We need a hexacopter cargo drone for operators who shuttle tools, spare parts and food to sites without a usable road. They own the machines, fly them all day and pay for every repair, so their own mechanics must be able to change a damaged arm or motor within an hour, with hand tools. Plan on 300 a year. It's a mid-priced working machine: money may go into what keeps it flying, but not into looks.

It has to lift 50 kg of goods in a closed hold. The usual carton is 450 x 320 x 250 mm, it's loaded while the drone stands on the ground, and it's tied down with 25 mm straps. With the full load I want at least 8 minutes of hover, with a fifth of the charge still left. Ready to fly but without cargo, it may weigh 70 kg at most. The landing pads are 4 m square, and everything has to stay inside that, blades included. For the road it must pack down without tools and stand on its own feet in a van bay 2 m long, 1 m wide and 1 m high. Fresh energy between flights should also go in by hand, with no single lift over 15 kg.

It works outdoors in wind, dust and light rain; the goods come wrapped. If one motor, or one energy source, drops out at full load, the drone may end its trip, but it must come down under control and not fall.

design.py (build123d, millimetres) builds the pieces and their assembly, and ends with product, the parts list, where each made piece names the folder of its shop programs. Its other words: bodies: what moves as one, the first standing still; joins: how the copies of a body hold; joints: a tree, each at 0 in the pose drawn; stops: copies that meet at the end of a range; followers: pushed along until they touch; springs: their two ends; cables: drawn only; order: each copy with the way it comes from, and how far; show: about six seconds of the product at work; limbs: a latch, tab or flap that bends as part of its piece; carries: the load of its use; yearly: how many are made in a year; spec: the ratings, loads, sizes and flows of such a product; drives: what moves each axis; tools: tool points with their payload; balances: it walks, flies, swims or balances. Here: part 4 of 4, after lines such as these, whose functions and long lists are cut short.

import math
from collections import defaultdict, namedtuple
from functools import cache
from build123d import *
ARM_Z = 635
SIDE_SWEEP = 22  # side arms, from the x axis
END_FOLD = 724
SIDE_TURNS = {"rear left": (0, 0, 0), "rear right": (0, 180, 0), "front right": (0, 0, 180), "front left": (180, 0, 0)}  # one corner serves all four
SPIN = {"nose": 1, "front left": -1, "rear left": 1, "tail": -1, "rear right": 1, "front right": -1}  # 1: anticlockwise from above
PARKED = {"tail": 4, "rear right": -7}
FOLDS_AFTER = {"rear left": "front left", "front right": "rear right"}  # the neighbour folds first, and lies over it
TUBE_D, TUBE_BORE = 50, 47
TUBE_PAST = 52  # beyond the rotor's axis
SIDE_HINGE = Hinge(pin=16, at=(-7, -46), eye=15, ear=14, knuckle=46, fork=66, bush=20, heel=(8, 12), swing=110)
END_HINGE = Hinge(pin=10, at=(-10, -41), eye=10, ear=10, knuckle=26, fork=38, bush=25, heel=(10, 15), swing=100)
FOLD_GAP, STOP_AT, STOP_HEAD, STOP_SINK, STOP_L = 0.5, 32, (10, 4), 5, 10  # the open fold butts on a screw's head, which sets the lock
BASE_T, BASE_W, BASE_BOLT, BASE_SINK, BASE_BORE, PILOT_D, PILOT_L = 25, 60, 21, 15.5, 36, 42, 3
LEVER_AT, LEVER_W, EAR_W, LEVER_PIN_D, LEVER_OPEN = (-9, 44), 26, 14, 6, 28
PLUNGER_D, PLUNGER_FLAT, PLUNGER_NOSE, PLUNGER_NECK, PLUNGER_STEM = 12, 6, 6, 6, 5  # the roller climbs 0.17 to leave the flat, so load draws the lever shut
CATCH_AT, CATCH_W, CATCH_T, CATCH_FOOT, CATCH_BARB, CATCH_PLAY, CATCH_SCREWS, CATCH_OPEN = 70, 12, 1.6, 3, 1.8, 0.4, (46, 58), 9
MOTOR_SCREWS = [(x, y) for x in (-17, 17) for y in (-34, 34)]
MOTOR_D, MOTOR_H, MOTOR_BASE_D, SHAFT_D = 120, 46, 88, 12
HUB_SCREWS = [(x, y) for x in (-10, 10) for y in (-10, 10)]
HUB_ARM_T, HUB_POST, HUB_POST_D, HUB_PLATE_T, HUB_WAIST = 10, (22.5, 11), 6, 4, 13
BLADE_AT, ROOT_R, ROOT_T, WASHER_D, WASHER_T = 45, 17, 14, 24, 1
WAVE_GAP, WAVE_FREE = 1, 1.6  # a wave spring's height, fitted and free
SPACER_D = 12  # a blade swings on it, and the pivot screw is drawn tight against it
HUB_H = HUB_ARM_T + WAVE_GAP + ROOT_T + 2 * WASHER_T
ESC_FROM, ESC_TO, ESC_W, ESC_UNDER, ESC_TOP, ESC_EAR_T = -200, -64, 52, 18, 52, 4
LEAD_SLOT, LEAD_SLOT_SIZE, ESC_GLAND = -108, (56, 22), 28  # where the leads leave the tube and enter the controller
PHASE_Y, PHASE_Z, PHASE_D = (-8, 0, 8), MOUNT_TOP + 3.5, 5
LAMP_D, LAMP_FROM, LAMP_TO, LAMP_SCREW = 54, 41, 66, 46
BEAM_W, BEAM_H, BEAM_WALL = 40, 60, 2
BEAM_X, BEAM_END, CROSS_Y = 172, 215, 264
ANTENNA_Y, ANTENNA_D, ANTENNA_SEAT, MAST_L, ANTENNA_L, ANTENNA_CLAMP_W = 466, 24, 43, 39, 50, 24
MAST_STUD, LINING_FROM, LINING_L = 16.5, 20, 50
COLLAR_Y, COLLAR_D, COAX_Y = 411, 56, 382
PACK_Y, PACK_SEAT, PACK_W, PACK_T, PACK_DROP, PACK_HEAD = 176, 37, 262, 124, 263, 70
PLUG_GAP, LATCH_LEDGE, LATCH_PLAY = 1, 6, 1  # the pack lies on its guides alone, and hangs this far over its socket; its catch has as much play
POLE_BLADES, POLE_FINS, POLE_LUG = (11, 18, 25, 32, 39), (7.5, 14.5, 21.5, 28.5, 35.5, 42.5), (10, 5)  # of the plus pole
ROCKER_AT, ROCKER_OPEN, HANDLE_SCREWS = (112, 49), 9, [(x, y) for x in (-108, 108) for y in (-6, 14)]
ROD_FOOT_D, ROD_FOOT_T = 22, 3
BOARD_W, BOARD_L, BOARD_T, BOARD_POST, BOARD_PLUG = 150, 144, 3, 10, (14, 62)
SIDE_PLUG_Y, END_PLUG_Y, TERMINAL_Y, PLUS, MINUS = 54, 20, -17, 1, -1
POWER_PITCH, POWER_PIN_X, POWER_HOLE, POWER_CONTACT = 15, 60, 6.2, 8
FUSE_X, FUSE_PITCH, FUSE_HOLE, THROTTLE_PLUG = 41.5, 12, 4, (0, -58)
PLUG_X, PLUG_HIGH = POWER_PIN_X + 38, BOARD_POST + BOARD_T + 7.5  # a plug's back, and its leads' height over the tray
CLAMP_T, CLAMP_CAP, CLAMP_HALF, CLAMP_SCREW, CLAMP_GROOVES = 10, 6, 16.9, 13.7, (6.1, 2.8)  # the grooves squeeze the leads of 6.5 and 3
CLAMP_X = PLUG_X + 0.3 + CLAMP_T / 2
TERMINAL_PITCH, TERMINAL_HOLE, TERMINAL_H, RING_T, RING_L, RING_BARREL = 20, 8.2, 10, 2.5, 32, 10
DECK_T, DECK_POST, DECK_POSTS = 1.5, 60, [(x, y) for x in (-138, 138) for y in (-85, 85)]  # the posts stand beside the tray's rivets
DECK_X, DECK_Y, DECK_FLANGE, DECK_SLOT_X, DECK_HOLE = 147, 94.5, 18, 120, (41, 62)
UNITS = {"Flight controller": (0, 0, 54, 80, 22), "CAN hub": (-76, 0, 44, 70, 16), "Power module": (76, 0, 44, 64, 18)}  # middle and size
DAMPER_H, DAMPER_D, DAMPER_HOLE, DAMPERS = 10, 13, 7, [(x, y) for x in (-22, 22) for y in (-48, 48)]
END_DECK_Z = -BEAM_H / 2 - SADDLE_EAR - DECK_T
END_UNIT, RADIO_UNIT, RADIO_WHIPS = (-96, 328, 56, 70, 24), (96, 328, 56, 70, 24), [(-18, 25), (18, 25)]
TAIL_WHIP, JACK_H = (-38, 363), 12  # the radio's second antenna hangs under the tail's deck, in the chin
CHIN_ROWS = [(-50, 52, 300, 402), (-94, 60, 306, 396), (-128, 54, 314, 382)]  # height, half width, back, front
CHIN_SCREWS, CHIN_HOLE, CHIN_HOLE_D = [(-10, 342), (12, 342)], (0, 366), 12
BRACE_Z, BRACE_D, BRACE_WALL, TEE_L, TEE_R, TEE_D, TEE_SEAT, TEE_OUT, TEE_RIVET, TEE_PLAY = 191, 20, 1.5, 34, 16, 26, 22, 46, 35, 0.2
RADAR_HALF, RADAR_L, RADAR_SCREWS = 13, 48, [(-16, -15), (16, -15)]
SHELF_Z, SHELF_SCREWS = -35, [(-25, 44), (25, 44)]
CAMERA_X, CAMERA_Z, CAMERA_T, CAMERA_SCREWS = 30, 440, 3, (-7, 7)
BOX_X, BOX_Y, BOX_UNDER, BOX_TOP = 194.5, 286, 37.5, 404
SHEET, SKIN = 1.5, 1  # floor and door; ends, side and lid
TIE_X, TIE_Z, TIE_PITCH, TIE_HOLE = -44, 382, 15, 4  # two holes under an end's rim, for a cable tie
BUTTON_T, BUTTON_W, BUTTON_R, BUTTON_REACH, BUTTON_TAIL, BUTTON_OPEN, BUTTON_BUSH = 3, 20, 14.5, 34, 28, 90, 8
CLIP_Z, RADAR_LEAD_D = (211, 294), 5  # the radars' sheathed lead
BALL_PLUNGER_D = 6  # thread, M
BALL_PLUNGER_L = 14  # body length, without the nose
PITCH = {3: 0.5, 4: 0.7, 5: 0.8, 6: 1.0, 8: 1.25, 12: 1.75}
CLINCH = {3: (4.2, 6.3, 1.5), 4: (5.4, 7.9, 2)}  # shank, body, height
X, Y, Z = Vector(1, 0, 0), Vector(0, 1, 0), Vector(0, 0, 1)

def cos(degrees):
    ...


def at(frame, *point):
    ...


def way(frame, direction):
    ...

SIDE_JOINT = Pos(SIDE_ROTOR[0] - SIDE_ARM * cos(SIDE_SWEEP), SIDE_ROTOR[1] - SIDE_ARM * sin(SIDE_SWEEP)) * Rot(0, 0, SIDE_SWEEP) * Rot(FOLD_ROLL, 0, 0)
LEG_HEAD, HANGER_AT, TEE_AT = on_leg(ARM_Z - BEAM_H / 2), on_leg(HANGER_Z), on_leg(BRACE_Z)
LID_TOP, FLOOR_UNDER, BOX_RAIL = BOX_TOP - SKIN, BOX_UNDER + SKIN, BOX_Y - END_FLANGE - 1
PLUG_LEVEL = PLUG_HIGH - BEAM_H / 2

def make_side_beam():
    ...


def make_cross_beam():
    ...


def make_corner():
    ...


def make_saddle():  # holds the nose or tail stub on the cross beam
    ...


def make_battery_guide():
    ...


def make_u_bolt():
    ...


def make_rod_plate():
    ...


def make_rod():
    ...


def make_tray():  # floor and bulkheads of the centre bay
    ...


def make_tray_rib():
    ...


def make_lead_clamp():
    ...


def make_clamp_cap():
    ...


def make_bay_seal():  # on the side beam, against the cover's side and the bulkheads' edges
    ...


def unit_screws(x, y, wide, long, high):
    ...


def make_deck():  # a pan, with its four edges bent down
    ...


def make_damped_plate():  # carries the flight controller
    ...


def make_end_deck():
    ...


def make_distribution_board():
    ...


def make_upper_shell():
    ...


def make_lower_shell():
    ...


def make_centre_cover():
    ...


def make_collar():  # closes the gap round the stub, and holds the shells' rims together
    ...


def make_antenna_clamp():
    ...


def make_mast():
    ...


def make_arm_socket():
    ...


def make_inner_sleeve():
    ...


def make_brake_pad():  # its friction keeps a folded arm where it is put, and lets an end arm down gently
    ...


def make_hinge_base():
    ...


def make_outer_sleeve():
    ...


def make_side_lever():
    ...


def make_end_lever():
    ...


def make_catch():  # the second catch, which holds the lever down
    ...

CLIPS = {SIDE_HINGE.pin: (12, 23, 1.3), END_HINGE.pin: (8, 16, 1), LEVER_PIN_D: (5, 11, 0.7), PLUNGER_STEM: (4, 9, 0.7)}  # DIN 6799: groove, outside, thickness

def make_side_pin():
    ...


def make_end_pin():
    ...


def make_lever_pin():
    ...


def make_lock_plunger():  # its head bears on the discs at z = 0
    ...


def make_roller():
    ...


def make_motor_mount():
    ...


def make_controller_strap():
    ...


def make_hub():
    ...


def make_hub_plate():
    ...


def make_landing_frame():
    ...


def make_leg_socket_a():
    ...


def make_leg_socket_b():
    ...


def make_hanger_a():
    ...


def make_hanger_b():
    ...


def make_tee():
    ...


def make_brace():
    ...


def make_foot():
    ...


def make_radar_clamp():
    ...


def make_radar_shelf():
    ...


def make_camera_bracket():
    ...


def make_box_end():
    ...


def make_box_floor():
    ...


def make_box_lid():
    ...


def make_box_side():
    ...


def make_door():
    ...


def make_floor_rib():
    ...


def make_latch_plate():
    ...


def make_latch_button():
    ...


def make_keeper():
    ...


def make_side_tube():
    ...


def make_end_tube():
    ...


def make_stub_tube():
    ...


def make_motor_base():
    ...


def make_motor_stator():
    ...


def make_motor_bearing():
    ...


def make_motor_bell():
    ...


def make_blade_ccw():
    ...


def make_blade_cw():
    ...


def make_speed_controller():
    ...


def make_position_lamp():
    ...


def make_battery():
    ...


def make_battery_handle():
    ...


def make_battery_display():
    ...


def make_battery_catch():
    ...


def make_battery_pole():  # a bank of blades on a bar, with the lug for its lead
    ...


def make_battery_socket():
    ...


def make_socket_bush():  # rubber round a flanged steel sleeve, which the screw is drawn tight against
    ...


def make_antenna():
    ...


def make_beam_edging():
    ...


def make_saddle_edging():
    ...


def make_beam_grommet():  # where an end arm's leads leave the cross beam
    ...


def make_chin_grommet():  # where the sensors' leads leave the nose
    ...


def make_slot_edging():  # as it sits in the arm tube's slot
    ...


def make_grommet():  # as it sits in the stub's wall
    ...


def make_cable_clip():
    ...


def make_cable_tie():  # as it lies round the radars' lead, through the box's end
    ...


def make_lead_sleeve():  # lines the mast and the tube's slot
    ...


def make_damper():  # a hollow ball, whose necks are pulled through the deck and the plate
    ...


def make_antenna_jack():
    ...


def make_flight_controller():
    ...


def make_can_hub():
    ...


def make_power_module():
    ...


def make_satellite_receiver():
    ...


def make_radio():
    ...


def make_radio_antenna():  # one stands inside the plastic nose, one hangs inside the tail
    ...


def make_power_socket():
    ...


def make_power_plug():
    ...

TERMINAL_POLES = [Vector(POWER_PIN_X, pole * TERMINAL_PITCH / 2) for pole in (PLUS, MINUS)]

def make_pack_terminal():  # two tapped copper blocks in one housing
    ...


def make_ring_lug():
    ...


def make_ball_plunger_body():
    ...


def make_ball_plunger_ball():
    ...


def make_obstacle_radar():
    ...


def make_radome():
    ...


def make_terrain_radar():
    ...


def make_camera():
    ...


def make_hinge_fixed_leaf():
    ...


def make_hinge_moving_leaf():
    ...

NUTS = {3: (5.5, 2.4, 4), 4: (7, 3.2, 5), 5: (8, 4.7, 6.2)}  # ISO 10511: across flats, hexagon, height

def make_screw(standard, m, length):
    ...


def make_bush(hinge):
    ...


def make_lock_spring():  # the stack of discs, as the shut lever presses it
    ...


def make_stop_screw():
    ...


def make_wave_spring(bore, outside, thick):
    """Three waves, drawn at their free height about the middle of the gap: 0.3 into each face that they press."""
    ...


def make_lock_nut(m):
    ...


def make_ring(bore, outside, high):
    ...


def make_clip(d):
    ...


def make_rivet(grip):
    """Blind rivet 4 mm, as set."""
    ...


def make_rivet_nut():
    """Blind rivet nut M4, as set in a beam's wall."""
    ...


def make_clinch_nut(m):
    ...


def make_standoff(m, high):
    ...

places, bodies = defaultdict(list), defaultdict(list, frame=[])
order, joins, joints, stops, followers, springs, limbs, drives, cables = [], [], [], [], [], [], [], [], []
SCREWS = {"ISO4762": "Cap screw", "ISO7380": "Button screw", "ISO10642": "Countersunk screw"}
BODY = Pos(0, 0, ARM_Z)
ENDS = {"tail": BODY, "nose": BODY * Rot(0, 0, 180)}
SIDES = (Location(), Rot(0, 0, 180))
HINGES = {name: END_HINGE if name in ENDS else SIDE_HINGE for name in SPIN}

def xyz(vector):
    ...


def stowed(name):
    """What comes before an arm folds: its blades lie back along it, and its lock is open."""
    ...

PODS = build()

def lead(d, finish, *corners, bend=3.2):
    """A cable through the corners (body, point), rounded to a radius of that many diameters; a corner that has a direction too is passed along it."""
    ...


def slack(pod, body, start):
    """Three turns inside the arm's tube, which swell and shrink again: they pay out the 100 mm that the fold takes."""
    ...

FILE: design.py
def on(frame, *points, body="frame"):
    return [(body, at(frame, *p)) for p in points]


SLACK_R, SLACK_PITCH = 18, 80
LANE_X = 157.5  # the thin leads run along the side beams' inner walls
ARM_CORES = [(6.5, "red", PLUS, 0, -4), (6.5, "black", MINUS, 0, 4), (3, "grey", 0, -5.5, 0)]  # diameter, colour, pole, and place in the bundle: sideways, up


def wire_arm(name, pod):
    """Plus, minus and the throttle pair from the arm's plug to its speed controller, and from there to the motor and the lamp."""
    arm, free = f"{name} arm", CLAMP_X + CLAMP_T
    for k, (d, finish, pole, aside, up) in enumerate(ARM_CORES):
        if name in ENDS:
            quarter, run, low = ENDS[name], 166.5 + aside * 1.3, up - 7
            y, z = END_PLUG_Y + pole * POWER_PITCH / 2, 2.75 * up
            corners = on(quarter, (PLUG_X, y, PLUG_LEVEL), (free, y, PLUG_LEVEL), (run, y, z), (run, 150, z), (run, 200, z), (run, CROSS_Y - aside, low), (aside, CROSS_Y - aside, low), (aside, 520, low), (aside, END_FOLD - 60, up))
            start = at(quarter, aside, END_FOLD + 60, up)
        else:
            turn = Rot(*SIDE_TURNS[name])
            quarter = BODY * turn
            sign = way(turn, Z).Z  # -1 in the two quarters that are turned over, where the plug's poles lie the other way round
            y, run = SIDE_PLUG_Y + sign * pole * POWER_PITCH / 2, 169 + aside
            joint = quarter * SIDE_JOINT
            entry = at(SIDE_JOINT, (run - SIDE_JOINT.position.X) / cos(SIDE_SWEEP), 0, 0)
            corners = on(quarter, (PLUG_X, y, PLUG_LEVEL * sign), (free, y, PLUG_LEVEL * sign), (run + 10, y, up), (run, 150, up), (run, entry.Y - aside, up)) + on(joint, (-BASE_T - 2, -aside, up))
            start = at(joint, 100, -aside, up)
        x, y = LEAD_SLOT - (0, 0, 10)[k], (-4, 4, 0)[k]
        corners += slack(pod, arm, start) + on(pod, (x, y, (-6, -6, 4)[k]), (x, y, ESC_GLAND), body=arm)
        lead(d, finish, *corners)
    for y in PHASE_Y:
        lead(PHASE_D, "black", *on(pod, (ESC_TO, y, PHASE_Z), (-math.sqrt((MOTOR_BASE_D / 2) ** 2 - y * y), y, PHASE_Z), body=arm))
    for finish, y in (("red", -2), ("black", 2)):
        lead(2, finish, *on(pod, (LEAD_SLOT + 16, y, ESC_GLAND), (LEAD_SLOT + 16, y, 0), (TUBE_PAST, y, 0), body=arm))


def port(name, side, y):
    """One of the sockets in the side of a unit on the avionics deck."""
    x, _, wide, _, high = UNITS[name]
    return x + side * (wide / 2 - 2), y, DECK_POST - BEAM_H / 2 + DECK_T + (DAMPER_H + DECK_T) * (name == "Flight controller") + high / 2


def beside(name, x, y):
    return x, y, port(name, 0, y)[2]


def wire_end(end):
    """The pack's pair and its CAN lead, the satellite receiver on the end deck and its antenna."""
    frame, socket = ENDS[end], PACK_SEAT - PLUG_GAP + 8
    terminal = frame * SIDES[1] * Pos(0, TERMINAL_Y, BOARD_POST + BOARD_T - BEAM_H / 2)  # in the row that is turned half round
    for finish, pole in (("red", PLUS), ("black", MINUS)):
        ring = at(terminal, POWER_PIN_X + RING_L, pole * TERMINAL_PITCH / 2, TERMINAL_H + RING_BARREL / 2 + 0.5)
        y, z, lug_x, lug_y = at(frame.inverse(), *ring).Y, 12 * pole, pole * POLE_LUG[0], CROSS_Y + pole * POLE_LUG[1]
        lead(9, finish, ("frame", ring), *on(frame, (-167, y, 0.8 * z), (-167, 150, z), (-167, lug_y, z), (-100, lug_y, 3), (lug_x, lug_y, 3), (lug_x, lug_y, socket)))
    lead(3, "grey", *on(terminal, (POWER_PIN_X + 14, 0, TERMINAL_H / 2), (POWER_PIN_X + 45, 0, TERMINAL_H / 2)),
         *on(frame, (-161, -TERMINAL_Y, 2), (-161, CROSS_Y - 12, 4), (-110, CROSS_Y - 12, 10), (-60, CROSS_Y + 2, 12), (-1, CROSS_Y + 2, 22), (-1, CROSS_Y + 2, socket)))
    unit_x, unit_y, wide, _, high = END_UNIT
    level = END_DECK_Z + DECK_T + high / 2
    run = on(frame, (-140, 36, 4), (-LANE_X, 50, 0), (-LANE_X, 300, 0), (-150, unit_y - 7, level), (unit_x - wide / 2 + 2, unit_y - 7, level))
    if end == "tail":
        lead(4, "grey", *on(BODY, port("CAN hub", -1, 7), beside("CAN hub", -DECK_SLOT_X, 7), (-DECK_SLOT_X, 7, 8)), *run)
    else:
        lead(4, "grey", *on(BODY, port("CAN hub", -1, -21), beside("CAN hub", -DECK_SLOT_X, -21), (-DECK_SLOT_X, -21, 13), (90, -28, 13), (DECK_SLOT_X, -30, 8)), *run)
    x = unit_x + wide / 2
    lead(3, "black", *on(frame, (x - 2, unit_y + 21, level), (x + 20, unit_y + 21, level), (x + 20, COAX_Y, 0), (-12, COAX_Y, 0), (0, 420, 8), (0, ANTENNA_Y, 8), (0, ANTENNA_Y, ANTENNA_SEAT + MAST_L - 9)))


def wire_sensors():
    """The radio's own supply and data leads, its lead to the tail's antenna and the one through the chin to the camera; the radars' lead, from the hub down the front of the box."""
    frame, (unit_x, unit_y, wide, _, high) = ENDS["nose"], RADIO_UNIT
    deck, chin, brace = END_DECK_Z + DECK_T, CHIN_ROWS[-1][0], TEE_AT.position.Y
    level, inner, outer = deck + high / 2, unit_x - wide / 2 + 2, unit_x + wide / 2 - 2
    to_radio = lambda y, z: on(frame, (LANE_X, 70, z), (LANE_X, 300, z), (150, unit_y + y, level), (outer, unit_y + y, level))
    lead(3, "grey", *on(BODY, port("Flight controller", -1, -7), beside("Flight controller", -DECK_SLOT_X, -7), (-DECK_SLOT_X, -7, 9), (-LANE_X, -30, 6)), *to_radio(-7, 6))
    lead(3, "red", *on(BODY, port("Power module", -1, -21), beside("Power module", DECK_HOLE[0], -21), beside("Power module", DECK_HOLE[0], -68), (DECK_HOLE[0], -68, 20), (-36, -76, 20), (-100, -68, 20),
                       (-130, -55, 9.5), (-LANE_X, -55, 9.5)), *to_radio(7, 9.5))
    x, y = unit_x + RADIO_WHIPS[1][0], unit_y + RADIO_WHIPS[1][1]
    lead(3, "black", *on(frame, (x, y, deck + high - 8), (x, y, 18), (LANE_X, 320, 18)),
         *on(ENDS["tail"], (-LANE_X, 320, 18), (-130, TAIL_WHIP[1], -4), (*TAIL_WHIP, -4), (*TAIL_WHIP, deck + JACK_H)))
    y = unit_y + 21
    lead(3, "black", *on(frame, (inner, y, level), (40, y, level), (40, y, -62), (2.8, CHIN_HOLE[1] + 14, -88), (2.8, CHIN_HOLE[1], -110), (2.8, CHIN_HOLE[1], chin - 16),
                         (0, CHIN_SCREWS[0][1], chin - 32), (0, CHIN_SCREWS[0][1], CAMERA_Z - ARM_Z + 13)))
    face, radar = BOX_Y + RADAR_LEAD_D / 2 + 0.6, BRACE_Z - ARM_Z
    lead(RADAR_LEAD_D, "black", *on(BODY, port("CAN hub", 1, -21), beside("CAN hub", -36.5, -21), beside("CAN hub", -36.5, -66), (-36.5, -66, 7)), *on(frame, (-LANE_X, 56, 7),
         (-LANE_X, 296, 7), (-140, 320, 0), (-40, 335, -5), (-40, 335, -66), (-2, CHIN_HOLE[1], -90), (-2, CHIN_HOLE[1], chin - 20), (TIE_X, CHIN_HOLE[1], chin - 26), (TIE_X, face, BOX_TOP - ARM_Z + 14),
         (TIE_X, face, radar + 3), (TIE_X - 16, brace - 30, radar + 18), (TIE_X - 8, brace + 22, radar + 16), (-31, brace + 22, radar + 14)))
    lead(3, "light grey", *on(frame, (-31, brace + 22, radar - 20), (-56, brace + 22, radar - 20), (-56, brace - 40, radar + SHELF_Z - 7), (-42, brace - 40, radar + SHELF_Z - 7)))


def wire_avionics():
    """The flight controller's leads hang in open bows, so that they don't bridge its dampers."""
    controller, hub, power = UNITS
    hole_x, board = DECK_HOLE[0], BOARD_POST + BOARD_T - BEAM_H / 2
    for finish, name, side in (("grey", hub, -1), ("red", power, 1)):
        lead(3, finish, *on(BODY, port(name, -side, -7), beside(name, side * hole_x, -7), beside(controller, side * hole_x, 7), port(controller, side, 7)))
    for d, finish, name, y, (x, to) in ((3, "red", power, 21, BOARD_PLUG), (3, "grey", controller, 21, (-BOARD_PLUG[0], BOARD_PLUG[1])), (4, "white", controller, -21, THROTTLE_PLUG)):
        down = hole_x if name == power else -hole_x
        lead(d, finish, *on(BODY, port(name, -1, y), beside(name, down, y), beside(name, down, to), (down, to, 16), (x, to, 16), (x, to, board + 10)))
    lead(3, "red", *on(BODY, port(power, 1, 21), beside(power, 108, 21), beside(power, 108, 80), beside(hub, -108, 80), beside(hub, -108, 21), port(hub, -1, 21)))


for arm_name, arm_pod in PODS.items():
    wire_arm(arm_name, arm_pod)
for end_name in ENDS:
    wire_end(end_name)
wire_sensors()
wire_avionics()

if __name__ == "__main__":
    assembly = Compound(children=[
        *[place * part for part in [make_side_beam()] for place in places["Side beam"]],  # Side beam
        *[place * part for part in [make_cross_beam()] for place in places["Cross beam"]],  # Cross beam
        *[place * part for part in [make_corner()] for place in places["Corner"]],  # Corner
        *[place * part for part in [make_saddle()] for place in places["Saddle"]],  # Saddle
        *[place * part for part in [make_battery_guide()] for place in places["Battery guide"]],  # Battery guide
        *[place * part for part in [make_tray()] for place in places["Tray"]],  # Tray
        *[place * part for part in [make_bay_seal()] for place in places["Bay seal"]],  # Bay seal
        *[place * part for part in [make_deck()] for place in places["Deck"]],  # Deck
        *[place * part for part in [make_end_deck()] for place in places["End deck"]],  # End deck
        *[place * part for part in [make_damped_plate()] for place in places["Damped plate"]],  # Damped plate
        *[place * part for part in [make_tray_rib()] for place in places["Tray rib"]],  # Tray rib
        *[place * part for part in [make_lead_clamp()] for place in places["Lead clamp"]],  # Lead clamp
        *[place * part for part in [make_clamp_cap()] for place in places["Clamp cap"]],  # Clamp cap
        *[place * part for part in [make_distribution_board()] for place in places["Distribution board"]],  # Distribution board
        *[place * part for part in [make_upper_shell()] for place in places["Upper shell"]],  # Upper shell
        *[place * part for part in [make_lower_shell()] for place in places["Lower shell"]],  # Lower shell
        *[place * part for part in [make_centre_cover()] for place in places["Centre cover"]],  # Centre cover
        *[place * part for part in [make_collar()] for place in places["Collar"]],  # Collar
        *[place * part for part in [make_antenna_clamp()] for place in places["Antenna clamp"]],  # Antenna clamp
        *[place * part for part in [make_mast()] for place in places["Mast"]],  # Mast
        *[place * part for part in [make_hinge_base()] for place in places["Hinge base"]],  # Hinge base
        *[place * part for part in [make_arm_socket()] for place in places["Arm socket"]],  # Arm socket
        *[place * part for part in [make_inner_sleeve()] for place in places["Inner sleeve"]],  # Inner sleeve
        *[place * part for part in [make_outer_sleeve()] for place in places["Outer sleeve"]],  # Outer sleeve
        *[place * part for part in [make_side_lever()] for place in places["Side lever"]],  # Side lever
        *[place * part for part in [make_end_lever()] for place in places["End lever"]],  # End lever
        *[place * part for part in [make_catch()] for place in places["Catch"]],  # Catch
        *[place * part for part in [make_brake_pad()] for place in places["Brake pad"]],  # Brake pad
        *[place * part for part in [make_side_pin()] for place in places["Side pin"]],  # Side pin
        *[place * part for part in [make_end_pin()] for place in places["End pin"]],  # End pin
        *[place * part for part in [make_lever_pin()] for place in places["Lever pin"]],  # Lever pin
        *[place * part for part in [make_roller()] for place in places["Roller"]],  # Roller
        *[place * part for part in [make_lock_plunger()] for place in places["Lock plunger"]],  # Lock plunger
        *[place * part for part in [make_motor_mount()] for place in places["Motor mount"]],  # Motor mount
        *[place * part for part in [make_controller_strap()] for place in places["Controller strap"]],  # Controller strap
        *[place * part for part in [make_hub()] for place in places["Hub"]],  # Hub
        *[place * part for part in [make_hub_plate()] for place in places["Hub plate"]],  # Hub plate
        *[place * part for part in [make_landing_frame()] for place in places["Landing frame"]],  # Landing frame
        *[place * part for part in [make_leg_socket_a()] for place in places["Leg socket A"]],  # Leg socket A
        *[place * part for part in [make_leg_socket_b()] for place in places["Leg socket B"]],  # Leg socket B
        *[place * part for part in [make_hanger_a()] for place in places["Box hanger A"]],  # Box hanger A
        *[place * part for part in [make_hanger_b()] for place in places["Box hanger B"]],  # Box hanger B
        *[place * part for part in [make_tee()] for place in places["Tee"]],  # Tee
        *[place * part for part in [make_brace()] for place in places["Brace"]],  # Brace
        *[place * part for part in [make_foot()] for place in places["Foot"]],  # Foot
        *[place * part for part in [make_radar_clamp()] for place in places["Radar clamp"]],  # Radar clamp
        *[place * part for part in [make_radar_shelf()] for place in places["Radar shelf"]],  # Radar shelf
        *[place * part for part in [make_camera_bracket()] for place in places["Camera bracket"]],  # Camera bracket
        *[place * part for part in [make_box_end()] for place in places["Box end"]],  # Box end
        *[place * part for part in [make_box_floor()] for place in places["Box floor"]],  # Box floor
        *[place * part for part in [make_box_lid()] for place in places["Box lid"]],  # Box lid
        *[place * part for part in [make_box_side()] for place in places["Box side"]],  # Box side
        *[place * part for part in [make_door()] for place in places["Door"]],  # Door
        *[place * part for part in [make_floor_rib()] for place in places["Floor rib"]],  # Floor rib
        *[place * part for part in [make_latch_plate()] for place in places["Latch plate"]],  # Latch plate
        *[place * part for part in [make_latch_button()] for place in places["Turn button"]],  # Turn button
        *[place * part for part in [make_keeper()] for place in places["Keeper"]],  # Keeper
        *[place * part for part in [make_rod()] for place in places["Hanger rod"]],  # Hanger rod
        *[place * part for part in [make_rod_plate()] for place in places["Rod plate"]],  # Rod plate
        *[place * part for part in [make_u_bolt()] for place in places["U-bolt"]],  # U-bolt
        *[place * part for part in [make_side_tube()] for place in places["Side tube"]],  # Side tube
        *[place * part for part in [make_end_tube()] for place in places["End tube"]],  # End tube
        *[place * part for part in [make_stub_tube()] for place in places["Stub tube"]],  # Stub tube
        *[place * part for part in [make_motor_base()] for place in places["Motor base"]],  # Motor base
        *[place * part for part in [make_motor_stator()] for place in places["Motor stator"]],  # Motor stator
        *[place * part for part in [make_motor_bearing()] for place in places["Motor bearing"]],  # Motor bearing
        *[place * part for part in [make_motor_bell()] for place in places["Motor bell"]],  # Motor bell
        *[place * part for part in [make_speed_controller()] for place in places["Speed controller"]],  # Speed controller
        *[place * part for part in [make_position_lamp()] for place in places["Position lamp"]],  # Position lamp
        *[place * part for part in [make_blade_ccw()] for place in places["Blade CCW"]],  # Blade CCW
        *[place * part for part in [make_blade_cw()] for place in places["Blade CW"]],  # Blade CW
        *[place * part for part in [make_battery()] for place in places["Battery"]],  # Battery
        *[place * part for part in [make_battery_handle()] for place in places["Battery handle"]],  # Battery handle
        *[place * part for part in [make_battery_display()] for place in places["Battery display"]],  # Battery display
        *[place * part for part in [make_battery_catch()] for place in places["Battery catch"]],  # Battery catch
        *[place * part for part in [make_battery_socket()] for place in places["Battery socket"]],  # Battery socket
        *[place * part for part in [make_battery_pole()] for place in places["Battery pole"]],  # Battery pole
        *[place * part for part in [make_socket_bush()] for place in places["Socket bush"]],  # Socket bush
        *[place * part for part in [make_power_socket()] for place in places["Power socket"]],  # Power socket
        *[place * part for part in [make_power_plug()] for place in places["Power plug"]],  # Power plug
        *[place * part for part in [make_pack_terminal()] for place in places["Pack terminal"]],  # Pack terminal
        *[place * part for part in [make_ring_lug()] for place in places["Ring lug"]],  # Ring lug
        *[place * part for part in [make_flight_controller()] for place in places["Flight controller"]],  # Flight controller
        *[place * part for part in [make_can_hub()] for place in places["CAN hub"]],  # CAN hub
        *[place * part for part in [make_power_module()] for place in places["Power module"]],  # Power module
        *[place * part for part in [make_satellite_receiver()] for place in places["Satellite receiver"]],  # Satellite receiver
        *[place * part for part in [make_radio()] for place in places["Radio"]],  # Radio
        *[place * part for part in [make_radio_antenna()] for place in places["Radio antenna"]],  # Radio antenna
        *[place * part for part in [make_antenna_jack()] for place in places["Antenna jack"]],  # Antenna jack
        *[place * part for part in [make_damper()] for place in places["Damper"]],  # Damper
        *[place * part for part in [make_antenna()] for place in places["Antenna"]],  # Antenna
        *[place * part for part in [make_beam_edging()] for place in places["Beam edging"]],  # Beam edging
        *[place * part for part in [make_saddle_edging()] for place in places["Saddle edging"]],  # Saddle edging
        *[place * part for part in [make_slot_edging()] for place in places["Slot edging"]],  # Slot edging
        *[place * part for part in [make_beam_grommet()] for place in places["Beam grommet"]],  # Beam grommet
        *[place * part for part in [make_chin_grommet()] for place in places["Chin grommet"]],  # Chin grommet
        *[place * part for part in [make_grommet()] for place in places["Grommet"]],  # Grommet
        *[place * part for part in [make_cable_clip()] for place in places["Cable clip"]],  # Cable clip
        *[place * part for part in [make_cable_tie()] for place in places["Cable tie"]],  # Cable tie
        *[place * part for part in [make_ring(5.3, ROD_FOOT_D, ROD_FOOT_T)] for place in places["Rod foot"]],  # Rod foot
        *[place * part for part in [make_lead_sleeve()] for place in places["Lead sleeve"]],  # Lead sleeve
        *[place * part for part in [make_obstacle_radar()] for place in places["Obstacle radar"]],  # Obstacle radar
        *[place * part for part in [make_radome()] for place in places["Radome"]],  # Radome
        *[place * part for part in [make_terrain_radar()] for place in places["Terrain radar"]],  # Terrain radar
        *[place * part for part in [make_camera()] for place in places["Camera"]],  # Camera
        *[place * part for part in [make_hinge_fixed_leaf()] for place in places["Hinge leaf"]],  # Hinge leaf
        *[place * part for part in [make_hinge_moving_leaf()] for place in places["Hinge door leaf"]],  # Hinge door leaf
        *[place * part for part in [make_ball_plunger_body()] for place in places["Ball plunger"]],  # Ball plunger
        *[place * part for part in [make_ball_plunger_ball()] for place in places["Plunger ball"]],  # Plunger ball
        *[place * part for part in [make_bush(END_HINGE)] for place in places["Bush"]],  # Bush
        *[place * part for part in [make_bush(SIDE_HINGE)] for place in places["Side bush"]],  # Side bush
        *[place * part for part in [make_lock_spring()] for place in places["Lock spring"]],  # Lock spring
        *[place * part for part in [make_stop_screw()] for place in places["Stop screw"]],  # Stop screw
        *[place * part for part in [make_ring(SPACER_D + 0.2, WASHER_D, WASHER_T)] for place in places["Friction washer"]],  # Friction washer
        *[place * part for part in [make_wave_spring(SPACER_D + 0.5, WASHER_D, 0.3)] for place in places["Blade spring"]],  # Blade spring
        *[place * part for part in [make_ring(8.2, SPACER_D, HUB_H - HUB_ARM_T)] for place in places["Blade spacer"]],  # Blade spacer
        *[place * part for part in [make_standoff(3, BOARD_POST)] for place in places["Board standoff"]],  # Board standoff
        *[place * part for part in [make_standoff(4, DECK_POST)] for place in places["Deck standoff"]],  # Deck standoff
        *[place * part for part in [make_rivet_nut()] for place in places["Rivet nut"]],  # Rivet nut
        *[place * part for part in [make_rivet(2)] for place in places["Skin rivet"]],  # Skin rivet
        *[place * part for part in [make_rivet(2.5)] for place in places["Floor rivet"]],  # Floor rivet
        *[place * part for part in [make_rivet(3)] for place in places["Sheet rivet"]],  # Sheet rivet
        *[place * part for part in [make_rivet(3.5)] for place in places["Rib rivet"]],  # Rib rivet
        *[place * part for part in [make_rivet(4.5)] for place in places["Brace rivet"]],  # Brace rivet
        *[place * part for part in [make_rivet(4)] for place in places["Tube rivet"]],  # Tube rivet
        *[place * part for part in [make_rivet(5.5)] for place in places["Tee rivet"]],  # Tee rivet
        *[place * part for part in [make_rivet(5)] for place in places["Tray rivet"]],  # Tray rivet
        *[place * part for part in [make_wave_spring(BUTTON_BUSH + 0.4, 15, 0.2)] for place in places["Wave washer"]],  # Wave washer
        *[place * part for part in [make_ring(5.3, BUTTON_BUSH, BUTTON_T + WAVE_GAP)] for place in places["Button bush"]],  # Button bush

        *[place * part for part in [make_ring(5.3, 15, 1.2)] for place in places["Button washer"]],  # Button washer
        *[place * part for part in [make_clip(SIDE_HINGE.pin)] for place in places["Clip 12"]],  # Clip 12
        *[place * part for part in [make_clip(END_HINGE.pin)] for place in places["Clip 8"]],  # Clip 8
        *[place * part for part in [make_clip(LEVER_PIN_D)] for place in places["Clip 5"]],  # Clip 5
        *[place * part for part in [make_clip(PLUNGER_STEM)] for place in places["Clip 4"]],  # Clip 4
        *[place * part for part in [make_clinch_nut(3)] for place in places["Clinch nut M3"]],  # Clinch nut M3
        *[place * part for part in [make_clinch_nut(4)] for place in places["Clinch nut M4"]],  # Clinch nut M4
        *[place * part for part in [make_lock_nut(3)] for place in places["Lock nut M3"]],  # Lock nut M3
        *[place * part for part in [make_lock_nut(4)] for place in places["Lock nut M4"]],  # Lock nut M4
        *[place * part for part in [make_lock_nut(5)] for place in places["Lock nut M5"]],  # Lock nut M5
        *[place * part for part in [make_screw("ISO4762", 5, 80)] for place in places["Cap screw M5x80"]],  # Cap screw M5x80
        *[place * part for part in [make_screw("ISO4762", 4, 16)] for place in places["Cap screw M4x16"]],  # Cap screw M4x16
        *[place * part for part in [make_screw("ISO4762", 4, 20)] for place in places["Cap screw M4x20"]],  # Cap screw M4x20
        *[place * part for part in [make_screw("ISO4762", 4, 8)] for place in places["Cap screw M4x8"]],  # Cap screw M4x8
        *[place * part for part in [make_screw("ISO4762", 4, 14)] for place in places["Cap screw M4x14"]],  # Cap screw M4x14
        *[place * part for part in [make_screw("ISO4762", 4, 25)] for place in places["Cap screw M4x25"]],  # Cap screw M4x25
        *[place * part for part in [make_screw("ISO4762", 4, 35)] for place in places["Cap screw M4x35"]],  # Cap screw M4x35
        *[place * part for part in [make_screw("ISO4762", 6, 20)] for place in places["Cap screw M6x20"]],  # Cap screw M6x20
        *[place * part for part in [make_screw("ISO4762", 4, 12)] for place in places["Cap screw M4x12"]],  # Cap screw M4x12
        *[place * part for part in [make_screw("ISO4762", 4, 30)] for place in places["Cap screw M4x30"]],  # Cap screw M4x30
        *[place * part for part in [make_screw("ISO7380", 5, 10)] for place in places["Button screw M5x10"]],  # Button screw M5x10
        *[place * part for part in [make_screw("ISO7380", 3, 8)] for place in places["Button screw M3x8"]],  # Button screw M3x8
        *[place * part for part in [make_screw("ISO7380", 3, 6)] for place in places["Button screw M3x6"]],  # Button screw M3x6
        *[place * part for part in [make_screw("ISO7380", 4, 8)] for place in places["Button screw M4x8"]],  # Button screw M4x8
        *[place * part for part in [make_screw("ISO7380", 3, 12)] for place in places["Button screw M3x12"]],  # Button screw M3x12
        *[place * part for part in [make_screw("ISO7380", 6, 25)] for place in places["Button screw M6x25"]],  # Button screw M6x25
        *[place * part for part in [make_screw("ISO7380", 5, 16)] for place in places["Button screw M5x16"]],  # Button screw M5x16
        *[place * part for part in [make_screw("ISO7380", 4, 10)] for place in places["Button screw M4x10"]],  # Button screw M4x10
        *[place * part for part in [make_screw("ISO7380", 4, 10)] for place in places["Handle screw"]],  # Handle screw
        *[place * part for part in [make_screw("ISO7380", 5, 25)] for place in places["Button screw M5x25"]],  # Button screw M5x25
        *[place * part for part in [make_screw("ISO7380", 3, 10)] for place in places["Button screw M3x10"]],  # Button screw M3x10
        *[place * part for part in [make_screw("ISO7380", 8, 30)] for place in places["Button screw M8x30"]],  # Button screw M8x30
        *[place * part for part in [make_screw("ISO10642", 5, 16)] for place in places["Countersunk screw M5x16"]],  # Countersunk screw M5x16
        *[place * part for part in [make_screw("ISO4762", 3, 8)] for place in places["Cap screw M3x8"]],  # Cap screw M3x8
        *[place * part for part in [make_screw("ISO4762", 3, 30)] for place in places["Cap screw M3x30"]],  # Cap screw M3x30
        *[place * part for part in [make_screw("ISO7380", 5, 8)] for place in places["Button screw M5x8"]],  # Button screw M5x8
        *[place * part for part in [make_screw("ISO7380", 8, 10)] for place in places["Button screw M8x10"]],  # Button screw M8x10
    ])


def made(folder, material, finish, **words):
    return {"folder": folder, "material": material, "finish": finish, **words}


def bought(name, material, finish, grams, **words):
    return {"bought": name, "material": material, "finish": finish, "grams": grams, **words}


def threads(m, depth, along, *points, male=False):
    return [{"male": male, "d": m, "pitch": PITCH[m], "from": xyz(p), "to": xyz(Vector(p) + along * depth)} for p in points]


def unit_threads(unit):
    return threads(3, 7, Z, *unit_screws(0, 0, *unit[2:]))


ALLOY, STRONG, SHEET_ALLOY, STAINLESS, HARD = "aluminium 6061-T6", "aluminium 7075-T6", "aluminium 5052-H32", "stainless steel 304", "stainless steel 420"
ANODISED, POWDER, BLACK, CARBON = "#1d1d1f anodised", "#28282a paint", "#1c1c1e plastic", "#3b3b3e plastic"
MOTOR = "drive set, wired: brushless outrunner motor 11122, 85 KV, 53.2 V, 7000 W peak, with speed controller 14S 150 A, field-oriented, potted, with opto-isolated pulse input, short-circuit proof"
PACK = "plug-in smart battery 14S 30 Ah, 53.2 V, 270 A (350 A for 3 s), with protection board, thermistor and sprung catch"
SOCKET = "finger-safe blade socket for a 14S plug-in pack, 300 A (400 A for 3 s), with CAN contacts and two floating feet"
RADAR, HINGE = "obstacle radar 77 GHz, CAN, 12 V 3 W", "butt hinge 40 x 62 x 1.5, swaged, stainless steel"
PLUNGER, BUSHING = "ball plunger M6 x 14, slot, steel, 7 to 14 N", "mild steel strip with sintered bronze and PTFE lining"
FASTENERS = {name: {"bought": f"{standard} {name.split()[-1]}", "finish": "blackened steel"} for standard, kind in SCREWS.items() for name in list(places) if name.startswith(kind)}

product = {
    "name": "Cargo hexacopter, 2,410 mm, 50 kg payload",
    "yearly": 300,
    "pieces": {
        "Side beam": made("side_beam", ALLOY, ANODISED),
        "Cross beam": made("cross_beam", ALLOY, ANODISED),
        "Corner": made("corner", ALLOY, ANODISED),
        "Saddle": made("saddle", ALLOY, ANODISED),
        "Battery guide": made("battery_guide", "acetal (POM)", BLACK),
        "Tray": made("tray", SHEET_ALLOY, POWDER),
        "Bay seal": made("bay_seal", "foam", "dark grey foam"),
        "Deck": made("deck", SHEET_ALLOY, POWDER),
        "End deck": made("end_deck", SHEET_ALLOY, POWDER),
        "Damped plate": made("damped_plate", SHEET_ALLOY, POWDER),
        "Tray rib": made("tray_rib", "aluminium 6063-T6", ANODISED),
        "Lead clamp": made("lead_clamp", "acetal (POM)", BLACK),
        "Clamp cap": made("clamp_cap", "acetal (POM)", BLACK),
        "Distribution board": made("distribution_board", "FR4", "green"),
        "Upper shell": made("upper_shell", "ASA", "#f3f3f1 plastic"),
        "Lower shell": made("lower_shell", "ASA", "#f3f3f1 plastic"),
        "Centre cover": made("centre_cover", "ASA", "#232325 plastic"),
        "Collar": made("collar", "rubber EPDM", "#77777a rubber"),
        "Antenna clamp": made("antenna_clamp", ALLOY, ANODISED),
        "Mast": made("mast", ALLOY, ANODISED, threads=threads(12, MAST_STUD - 3.5, Z, (0, 0, -MAST_STUD), male=True)),
        "Hinge base": made("hinge_base", STRONG, ANODISED),
        "Arm socket": made("arm_socket", STRONG, ANODISED),
        "Inner sleeve": made("inner_sleeve", STRONG, ANODISED),
        "Outer sleeve": made("outer_sleeve", STRONG, ANODISED),
        "Side lever": made("side_lever", STRONG, ANODISED),
        "End lever": made("end_lever", STRONG, ANODISED),
        "Catch": made("catch", "acetal (POM)", BLACK),
        "Brake pad": made("brake_pad", "rubber NBR", "black rubber"),  # 90 Shore A
        "Side pin": made("side_pin", HARD, "blackened steel"),
        "End pin": made("end_pin", HARD, "blackened steel"),
        "Lever pin": made("lever_pin", HARD, "blackened steel"),
        "Roller": made("roller", HARD, "stainless steel"),
        "Lock plunger": made("lock_plunger", HARD, "blackened steel"),
        "Motor mount": made("motor_mount", ALLOY, ANODISED),
        "Controller strap": made("controller_strap", ALLOY, ANODISED),
        "Hub": made("hub", STRONG, ANODISED),
        "Hub plate": made("hub_plate", STRONG, ANODISED),
        "Landing frame": made("landing_frame", ALLOY, ANODISED),
        "Leg socket A": made("leg_socket_a", ALLOY, ANODISED),
        "Leg socket B": made("leg_socket_b", ALLOY, ANODISED),
        "Box hanger A": made("hanger_a", ALLOY, ANODISED),
        "Box hanger B": made("hanger_b", ALLOY, ANODISED),
        "Tee": made("tee", ALLOY, ANODISED),
        "Brace": made("brace", ALLOY, ANODISED),
        "Foot": made("foot", "rubber EPDM", "black rubber"),
        "Radar clamp": made("radar_clamp", ALLOY, ANODISED),
        "Radar shelf": made("radar_shelf", SHEET_ALLOY, POWDER),
        "Camera bracket": made("camera_bracket", SHEET_ALLOY, POWDER),
        "Box end": made("box_end", SHEET_ALLOY, POWDER),
        "Box floor": made("box_floor", SHEET_ALLOY, POWDER),
        "Box lid": made("box_lid", SHEET_ALLOY, POWDER),
        "Box side": made("box_side", SHEET_ALLOY, POWDER),
        "Door": made("door", SHEET_ALLOY, POWDER),
        "Floor rib": made("floor_rib", "aluminium 6063-T6", ANODISED),
        "Latch plate": made("latch_plate", ALLOY, ANODISED),
        "Turn button": made("latch_button", STAINLESS, "blackened steel"),
        "Keeper": made("keeper", ALLOY, ANODISED),
        "Hanger rod": made("rod", ALLOY, "anodised aluminium"),
        "Rod plate": made("rod_plate", ALLOY, ANODISED),
        "U-bolt": made("u_bolt", STAINLESS, "blackened steel"),

        "Side tube": bought("carbon tube 50 x 47, 907 long, with a glass outer ply", "carbon fibre epoxy", CARBON, 322),
        "End tube": bought("carbon tube 50 x 47, 521 long, with a glass outer ply", "carbon fibre epoxy", CARBON, 185),
        "Stub tube": bought("carbon tube 50 x 47, 420 long, with a glass outer ply", "carbon fibre epoxy", CARBON, 149),
        "Motor base": bought(MOTOR, "aluminium", ANODISED, 140, threads=threads(4, 7, Z, *MOTOR_SCREWS)),
        "Motor stator": bought(MOTOR, "electrical steel and copper", "copper", 720),
        "Motor bearing": bought(MOTOR, "bearing steel", "steel", 21),
        "Motor bell": bought(MOTOR, "aluminium, steel and magnets", ANODISED, 395, threads=threads(4, 7.5, -Z, *[(x, y, MOTOR_H) for x, y in HUB_SCREWS])),
        "Speed controller": bought(MOTOR, "aluminium", ANODISED, 360),
        "Position lamp": bought("LED position lamp 12 V 1 W, end cap for 50 mm tube", "PC", BLACK, 35, threads=threads(3, 6.4, Z, (LAMP_SCREW, 0, 0.05 - TUBE_BORE / 2))),
        "Blade CCW": bought("folding propeller blade 43 x 14 inch, anticlockwise", "carbon-filled nylon", "#343436 plastic", 190),
        "Blade CW": bought("folding propeller blade 43 x 14 inch, clockwise", "carbon-filled nylon", "#343436 plastic", 190),
        "Battery": bought(PACK, "lithium-polymer cells in a PC-ABS case", "#dcdad4 plastic", 11340, threads=threads(4, 9, -Z, *[(x, y, PACK_HEAD) for x, y in HANDLE_SCREWS])),
        "Battery handle": bought(PACK, "PA6-GF30", "#2a2a2c plastic", 130),
        "Battery display": bought(PACK, "PC", "#4a4a4c plastic", 5),
        "Battery catch": bought(PACK, "PA6-GF30", "#5a5650 plastic", 25),
        "Battery socket": bought(SOCKET, "PA6-GF30", BLACK, 85),
        "Battery pole": bought(SOCKET, "copper", "copper", 44),
        "Socket bush": bought(SOCKET, "steel sleeve in bonded EPDM", "black rubber", 3),
        "Power socket": bought("board socket, keyed, two 8 mm poles for 180 A (350 A for 3 s) and 2 signal pins", "PA6-GF30 and plated copper", BLACK, 18),
        "Power plug": bought("cable plug, keyed, two 8 mm poles for 180 A (350 A for 3 s) and 2 signal pins", "PA6-GF30 and plated copper", BLACK, 20),
        "Pack terminal": bought("board terminal, two M8 poles for 400 A and 2 signal pins", "PA6-GF30 and plated copper", BLACK, 52, threads=threads(8, TERMINAL_H - 1, -Z, *[p + Z * TERMINAL_H for p in TERMINAL_POLES])),
        "Ring lug": bought("tubular cable lug 25 mm2, M8, crimped on its lead", "tinned copper", "tin-plated steel", 12),
        "Flight controller": bought("flight controller with triple IMU, barometer, two CAN buses and eight buffered pulse outputs, 5 V 5 W", "aluminium", "#8c8f94 paint", 110, threads=unit_threads(UNITS["Flight controller"])),
        "Damper": bought("silicone damping ball 13 x 10 for 7 mm holes in 1.5 mm sheet, 0.3 N/mm", "silicone", "#3a5fa8 rubber", 0.9),
        "CAN hub": bought("CAN hub with 8 isolated, terminated and fused ports, 12 V 1 W", "aluminium", ANODISED, 55, threads=unit_threads(UNITS["CAN hub"])),
        "Power module": bought("power module 14S to two 12 V 3 A outputs and 5 V 5 A, each short-circuit proof, with voltage sensing", "aluminium", ANODISED, 80, threads=unit_threads(UNITS["Power module"])),
        "Satellite receiver": bought("RTK satellite receiver with moving-baseline heading, CAN, 12 V 2 W", "aluminium", ANODISED, 90, threads=unit_threads(END_UNIT)),
        "Radio": bought("control and video radio 2.4 GHz with camera port and fan, 12 V 8 W", "aluminium", ANODISED, 110, threads=unit_threads(RADIO_UNIT) + threads(6, 8, -Z, *[(x, y, RADIO_UNIT[4]) for x, y in RADIO_WHIPS])),
        "Radio antenna": bought("dipole antenna 2.4 GHz 9 x 80, screw-on", "TPU and brass", BLACK, 8, threads=threads(6, 6, -Z, (0, 0, 0), male=True)),
        "Antenna jack": bought("coaxial panel jack, crimped on its lead", "brass", "brass", 4, threads=threads(6, 5.5, Z, (0, 0, 0))),
        "Antenna": bought("GNSS helix antenna L1/L2, 24 x 50, M8 stud", "PC", "#4a4a4c plastic", 22, threads=threads(8, 9, -Z, (0, 0, 0), male=True)),
        "Beam edging": bought("rubber edging for 2 mm sheet, 345 long", "rubber EPDM", "black rubber", 3),
        "Saddle edging": bought("rubber edging for 8 mm plate, 125 long", "rubber EPDM", "black rubber", 2),
        "Slot edging": bought("rubber edging for 1.5 mm wall, 137 long", "rubber EPDM", "black rubber", 2),
        "Beam grommet": bought("rubber grommet for a 36 mm hole in 2 mm wall, bore 34", "rubber EPDM", "black rubber", 1),
        "Chin grommet": bought("rubber grommet for a 12 mm hole in 2 mm wall, bore 10", "rubber EPDM", "black rubber", 0.4),
        "Grommet": bought("rubber grommet for an 8 mm hole in 1.5 mm wall, bore 3.2", "rubber EPDM", "black rubber", 0.4),
        "Cable clip": bought("self-adhesive cable clip 16 x 10", "nylon", BLACK, 0.6),
        "Cable tie": bought("cable tie 2.5 x 100, weatherproof", "nylon", BLACK, 0.2, flexible=True),
        "Rod foot": bought("spacer washer 5.3 x 22 x 3, aluminium", "aluminium", ANODISED, 3),
        "Lead sleeve": bought("silicone sleeving 7 x 4, 50 long", "silicone", "black rubber", 1.5),
        "Obstacle radar": bought(RADAR, "aluminium", ANODISED, 85, threads=threads(4, 9, -Y, *[(x, -RADAR_HALF, z) for x, z in RADAR_SCREWS])),
        "Radome": bought(RADAR, "PBT", "#b9b9bb plastic", 12),
        "Terrain radar": bought("terrain radar 24 GHz, CAN, 12 V 2 W", "aluminium", "aluminium", 95, threads=threads(3, 8, -Z, *[(x, y, SHELF_Z) for x, y in SHELF_SCREWS])),
        "Camera": bought("pilot's camera, 12 V 2 W", "aluminium", ANODISED, 45, threads=threads(3, 7, X, *[(-CAMERA_X, 0, z) for z in CAMERA_SCREWS])),
        "Hinge leaf": bought(HINGE, STAINLESS, "blackened steel", 22),
        "Hinge door leaf": bought(HINGE, STAINLESS, "blackened steel", 18),
        "Ball plunger": bought(PLUNGER, "mild steel", "blackened steel", 2.36, threads=threads(BALL_PLUNGER_D, BALL_PLUNGER_L, Z, (0, 0, -BALL_PLUNGER_L), male=True)),
        "Plunger ball": bought(PLUNGER, "hardened steel", "hardened steel", 0.175),
        "Bush": bought("wrapped composite bush 10 x 12 x 25", BUSHING, "tin-plated steel", 6.5),
        "Side bush": bought("wrapped composite bush 16 x 18 x 20", BUSHING, "tin-plated steel", 8),
        "Lock spring": bought("stack of 8 disc springs DIN 2093 A 12.5, four nested pairs in series, 6.8 free, 1,500 N/mm", "spring steel", "blackened steel", 4.1),
        "Stop screw": bought("low head cap screw DIN 7984 M6x10 with locking patch", "bolt steel 23MnB4", "blackened steel", 4, threads=threads(6, STOP_L, -Z, (0, 0, 0), male=True)),
        "Friction washer": bought("plastic washer 12.2 x 24 x 1, nylon", "nylon", BLACK, 0.4),
        "Blade spring": bought("wave spring washer 12.5 x 24 x 0.3, 150 N at 1.0 high", "stainless spring steel 301", "stainless steel", 0.8, flexible=True),
        "Blade spacer": bought("spacer sleeve 8.2 x 12 x 17, stainless steel", STAINLESS, "stainless steel", 8.1),
        "Board standoff": bought("hexagon spacer M3 x 10, tapped through, brass", "brass", "brass", 1.6, threads=threads(3, BOARD_POST, Z, (0, 0, 0))),
        "Deck standoff": bought("hexagon spacer M4 x 60, tapped at both ends, aluminium", "aluminium", "aluminium", 6, threads=threads(4, 10, Z, (0, 0, 0), (0, 0, DECK_POST - 10))),
        "Rivet nut": bought("blind rivet nut M4, flat head, sheet 0.5-3, steel", "zinc steel", "zinc steel", 1.4, set=True, threads=threads(4, 4.5, -Z, (0, 0, -5.5))),
        **{name: bought("black blind rivet 4 x 6, ISO 15977", "aluminium AlMg3.5", ANODISED, 0.6, set=True) for name in ("Skin rivet", "Floor rivet", "Sheet rivet")},
        "Rib rivet": bought("black blind rivet 4 x 8, ISO 15977", "aluminium AlMg3.5", ANODISED, 0.7, set=True),
        "Brace rivet": bought("black blind rivet 4 x 8, ISO 15977", "aluminium AlMg3.5", ANODISED, 0.7, set=True),
        "Tube rivet": bought("black blind rivet 4 x 8, ISO 15983, stainless steel A2", STAINLESS, "blackened steel", 1.4, set=True),
        "Tee rivet": bought("black blind rivet 4 x 10, ISO 15977", "aluminium AlMg3.5", ANODISED, 0.8, set=True),
        "Tray rivet": bought("black blind rivet 4 x 10, ISO 15977", "aluminium AlMg3.5", ANODISED, 0.8, set=True),
        "Wave washer": bought("wave spring washer 8.4 x 15 x 0.2, 80 N at 1.0 high", "stainless spring steel 301", "stainless steel", 0.2, flexible=True),
        "Button bush": bought("spacer sleeve 5.3 x 8 x 4, stainless steel", STAINLESS, "stainless steel", 0.9),
        "Button washer": bought("large washer 5.3 x 15 x 1.2, ISO 7093", STAINLESS, "blackened steel", 1.5),
        **{f"Clip {groove}": {"bought": f"DIN6799 {groove}", "finish": "blackened steel"} for groove, *_ in CLIPS.values()},
        **{f"Clinch nut M{m}": {"bought": f"CLINCH M{m}"} for m in CLINCH},
        **{f"Lock nut M{m}": {"bought": f"ISO10511 M{m}", "finish": "blackened steel"} for m in NUTS},
        **FASTENERS,
        "Handle screw": {"bought": "ISO7380 M4x10", "finish": "stainless steel"},
    },
    "bodies": dict(bodies),
    "joins": joins,
    "joints": joints,
    "stops": stops,
    "followers": followers,
    "springs": springs,
    "limbs": limbs,
    "drives": drives,
    "tools": [{"on": "Box floor-1", "at": [0, 0, FLOOR_UNDER + SHEET], "payload_kg": 50}],
    "carries": [{"on": ["Box floor-1"], "newtons": 490}],
    "balances": True,
    # 53.2 V bus (60.2 V full): two 14S packs in parallel, 270 A each (350 A for 3 s), switched and protected by their own boards; 25 mm2 pairs with ring lugs to the board's 400 A terminals.
    #   A pack switches on only when the other is seated and within 1 V of it, so an empty socket is dead.
    #   Six speed controllers, 150 A each, hang on the bus by 180 A plugs and 10 mm2 pairs, each behind a 125 A slow fuse of its own (hover takes 47 A; it bears 150 A for minutes),
    #   which parts a shorted arm from the rest. Each feeds its motor by three phase leads and its lamp by a 12 V pair.
    #   Loaded hover takes 280 A. The flight controller reads the packs' currents and holds each to 270 A, or 350 A for 3 s: 35 kgf on all six rotors at once.
    #   The motors have no brakes or encoders: the controllers work the rotor's angle out from the phase currents.
    # 12 V, 3 A, twice: from the power module (behind the board's 5 A fuse) to the radio, by a lead of its own; and to the CAN hub, whose fused ports feed each satellite receiver and the radars.
    # 5 V, 5 A: from the power module to the flight controller.
    # Throttle: six separate pulse lines, 1,050 to 1,950 microseconds, from the flight controller to the board, and each through a fusible resistor and its arm's plug to an opto-isolated input.
    #   A pinched lead costs one rotor, and the aircraft lands on the others.
    # CAN 1: the two packs' state, on one line from pack to pack through the board, which the packs terminate. CAN 2: the hub, which isolates each receiver's and the radars' branch. Neither carries the throttle.
    # Heading: from the two masts' antennas, 932 mm apart, each by a coaxial lead to its own receiver; there is no compass for the packs' leads to disturb.
    # Radio: a serial lead to the flight controller; the camera has its own lead, with its 12 V, to the radio. One antenna stands in the nose; a coaxial lead runs to the other, in the tail.
    # Stop: the radio's motor stop disarms the controllers, which also stop when the throttle signal fails; the packs' buttons cut the bus.
    "cables": cables,
    "order": order,
    "show": [{"move": {f"{name} rotor": 90 * spin for name, spin in SPIN.items()}, "seconds": 0.6},
             {"move": {f"{name} rotor": 1080 * spin - PARKED.get(name, 0) for name, spin in SPIN.items()}, "seconds": 2.6, "steady": True},
             {"move": {"turn button 1": BUTTON_OPEN, "turn button 2": BUTTON_OPEN, **{f"{name} catch": CATCH_OPEN for name in SPIN}}, "seconds": 0.3},
             {"move": {"door": 90}, "seconds": 0.8},
             *[step for arms in ((*ENDS, *FOLDS_AFTER.values()), FOLDS_AFTER) for step in (
                 {"move": {joint: value for name in arms for joint, value in stowed(name).items() if "rotor" not in joint}, "seconds": 0.5},
                 {"move": {f"{name} fold": HINGES[name].swing for name in arms}, "seconds": 0.8})]],
    "spec": {"grams": 54000 + 5000, "volts": 53.2,
             "loads": [{"on": f"Motor base-{k}", "newtons": 363, "way": [0, 0, 1]} for k in (1, 6)]},  # peak thrust, on a side arm and on the nose arm
}
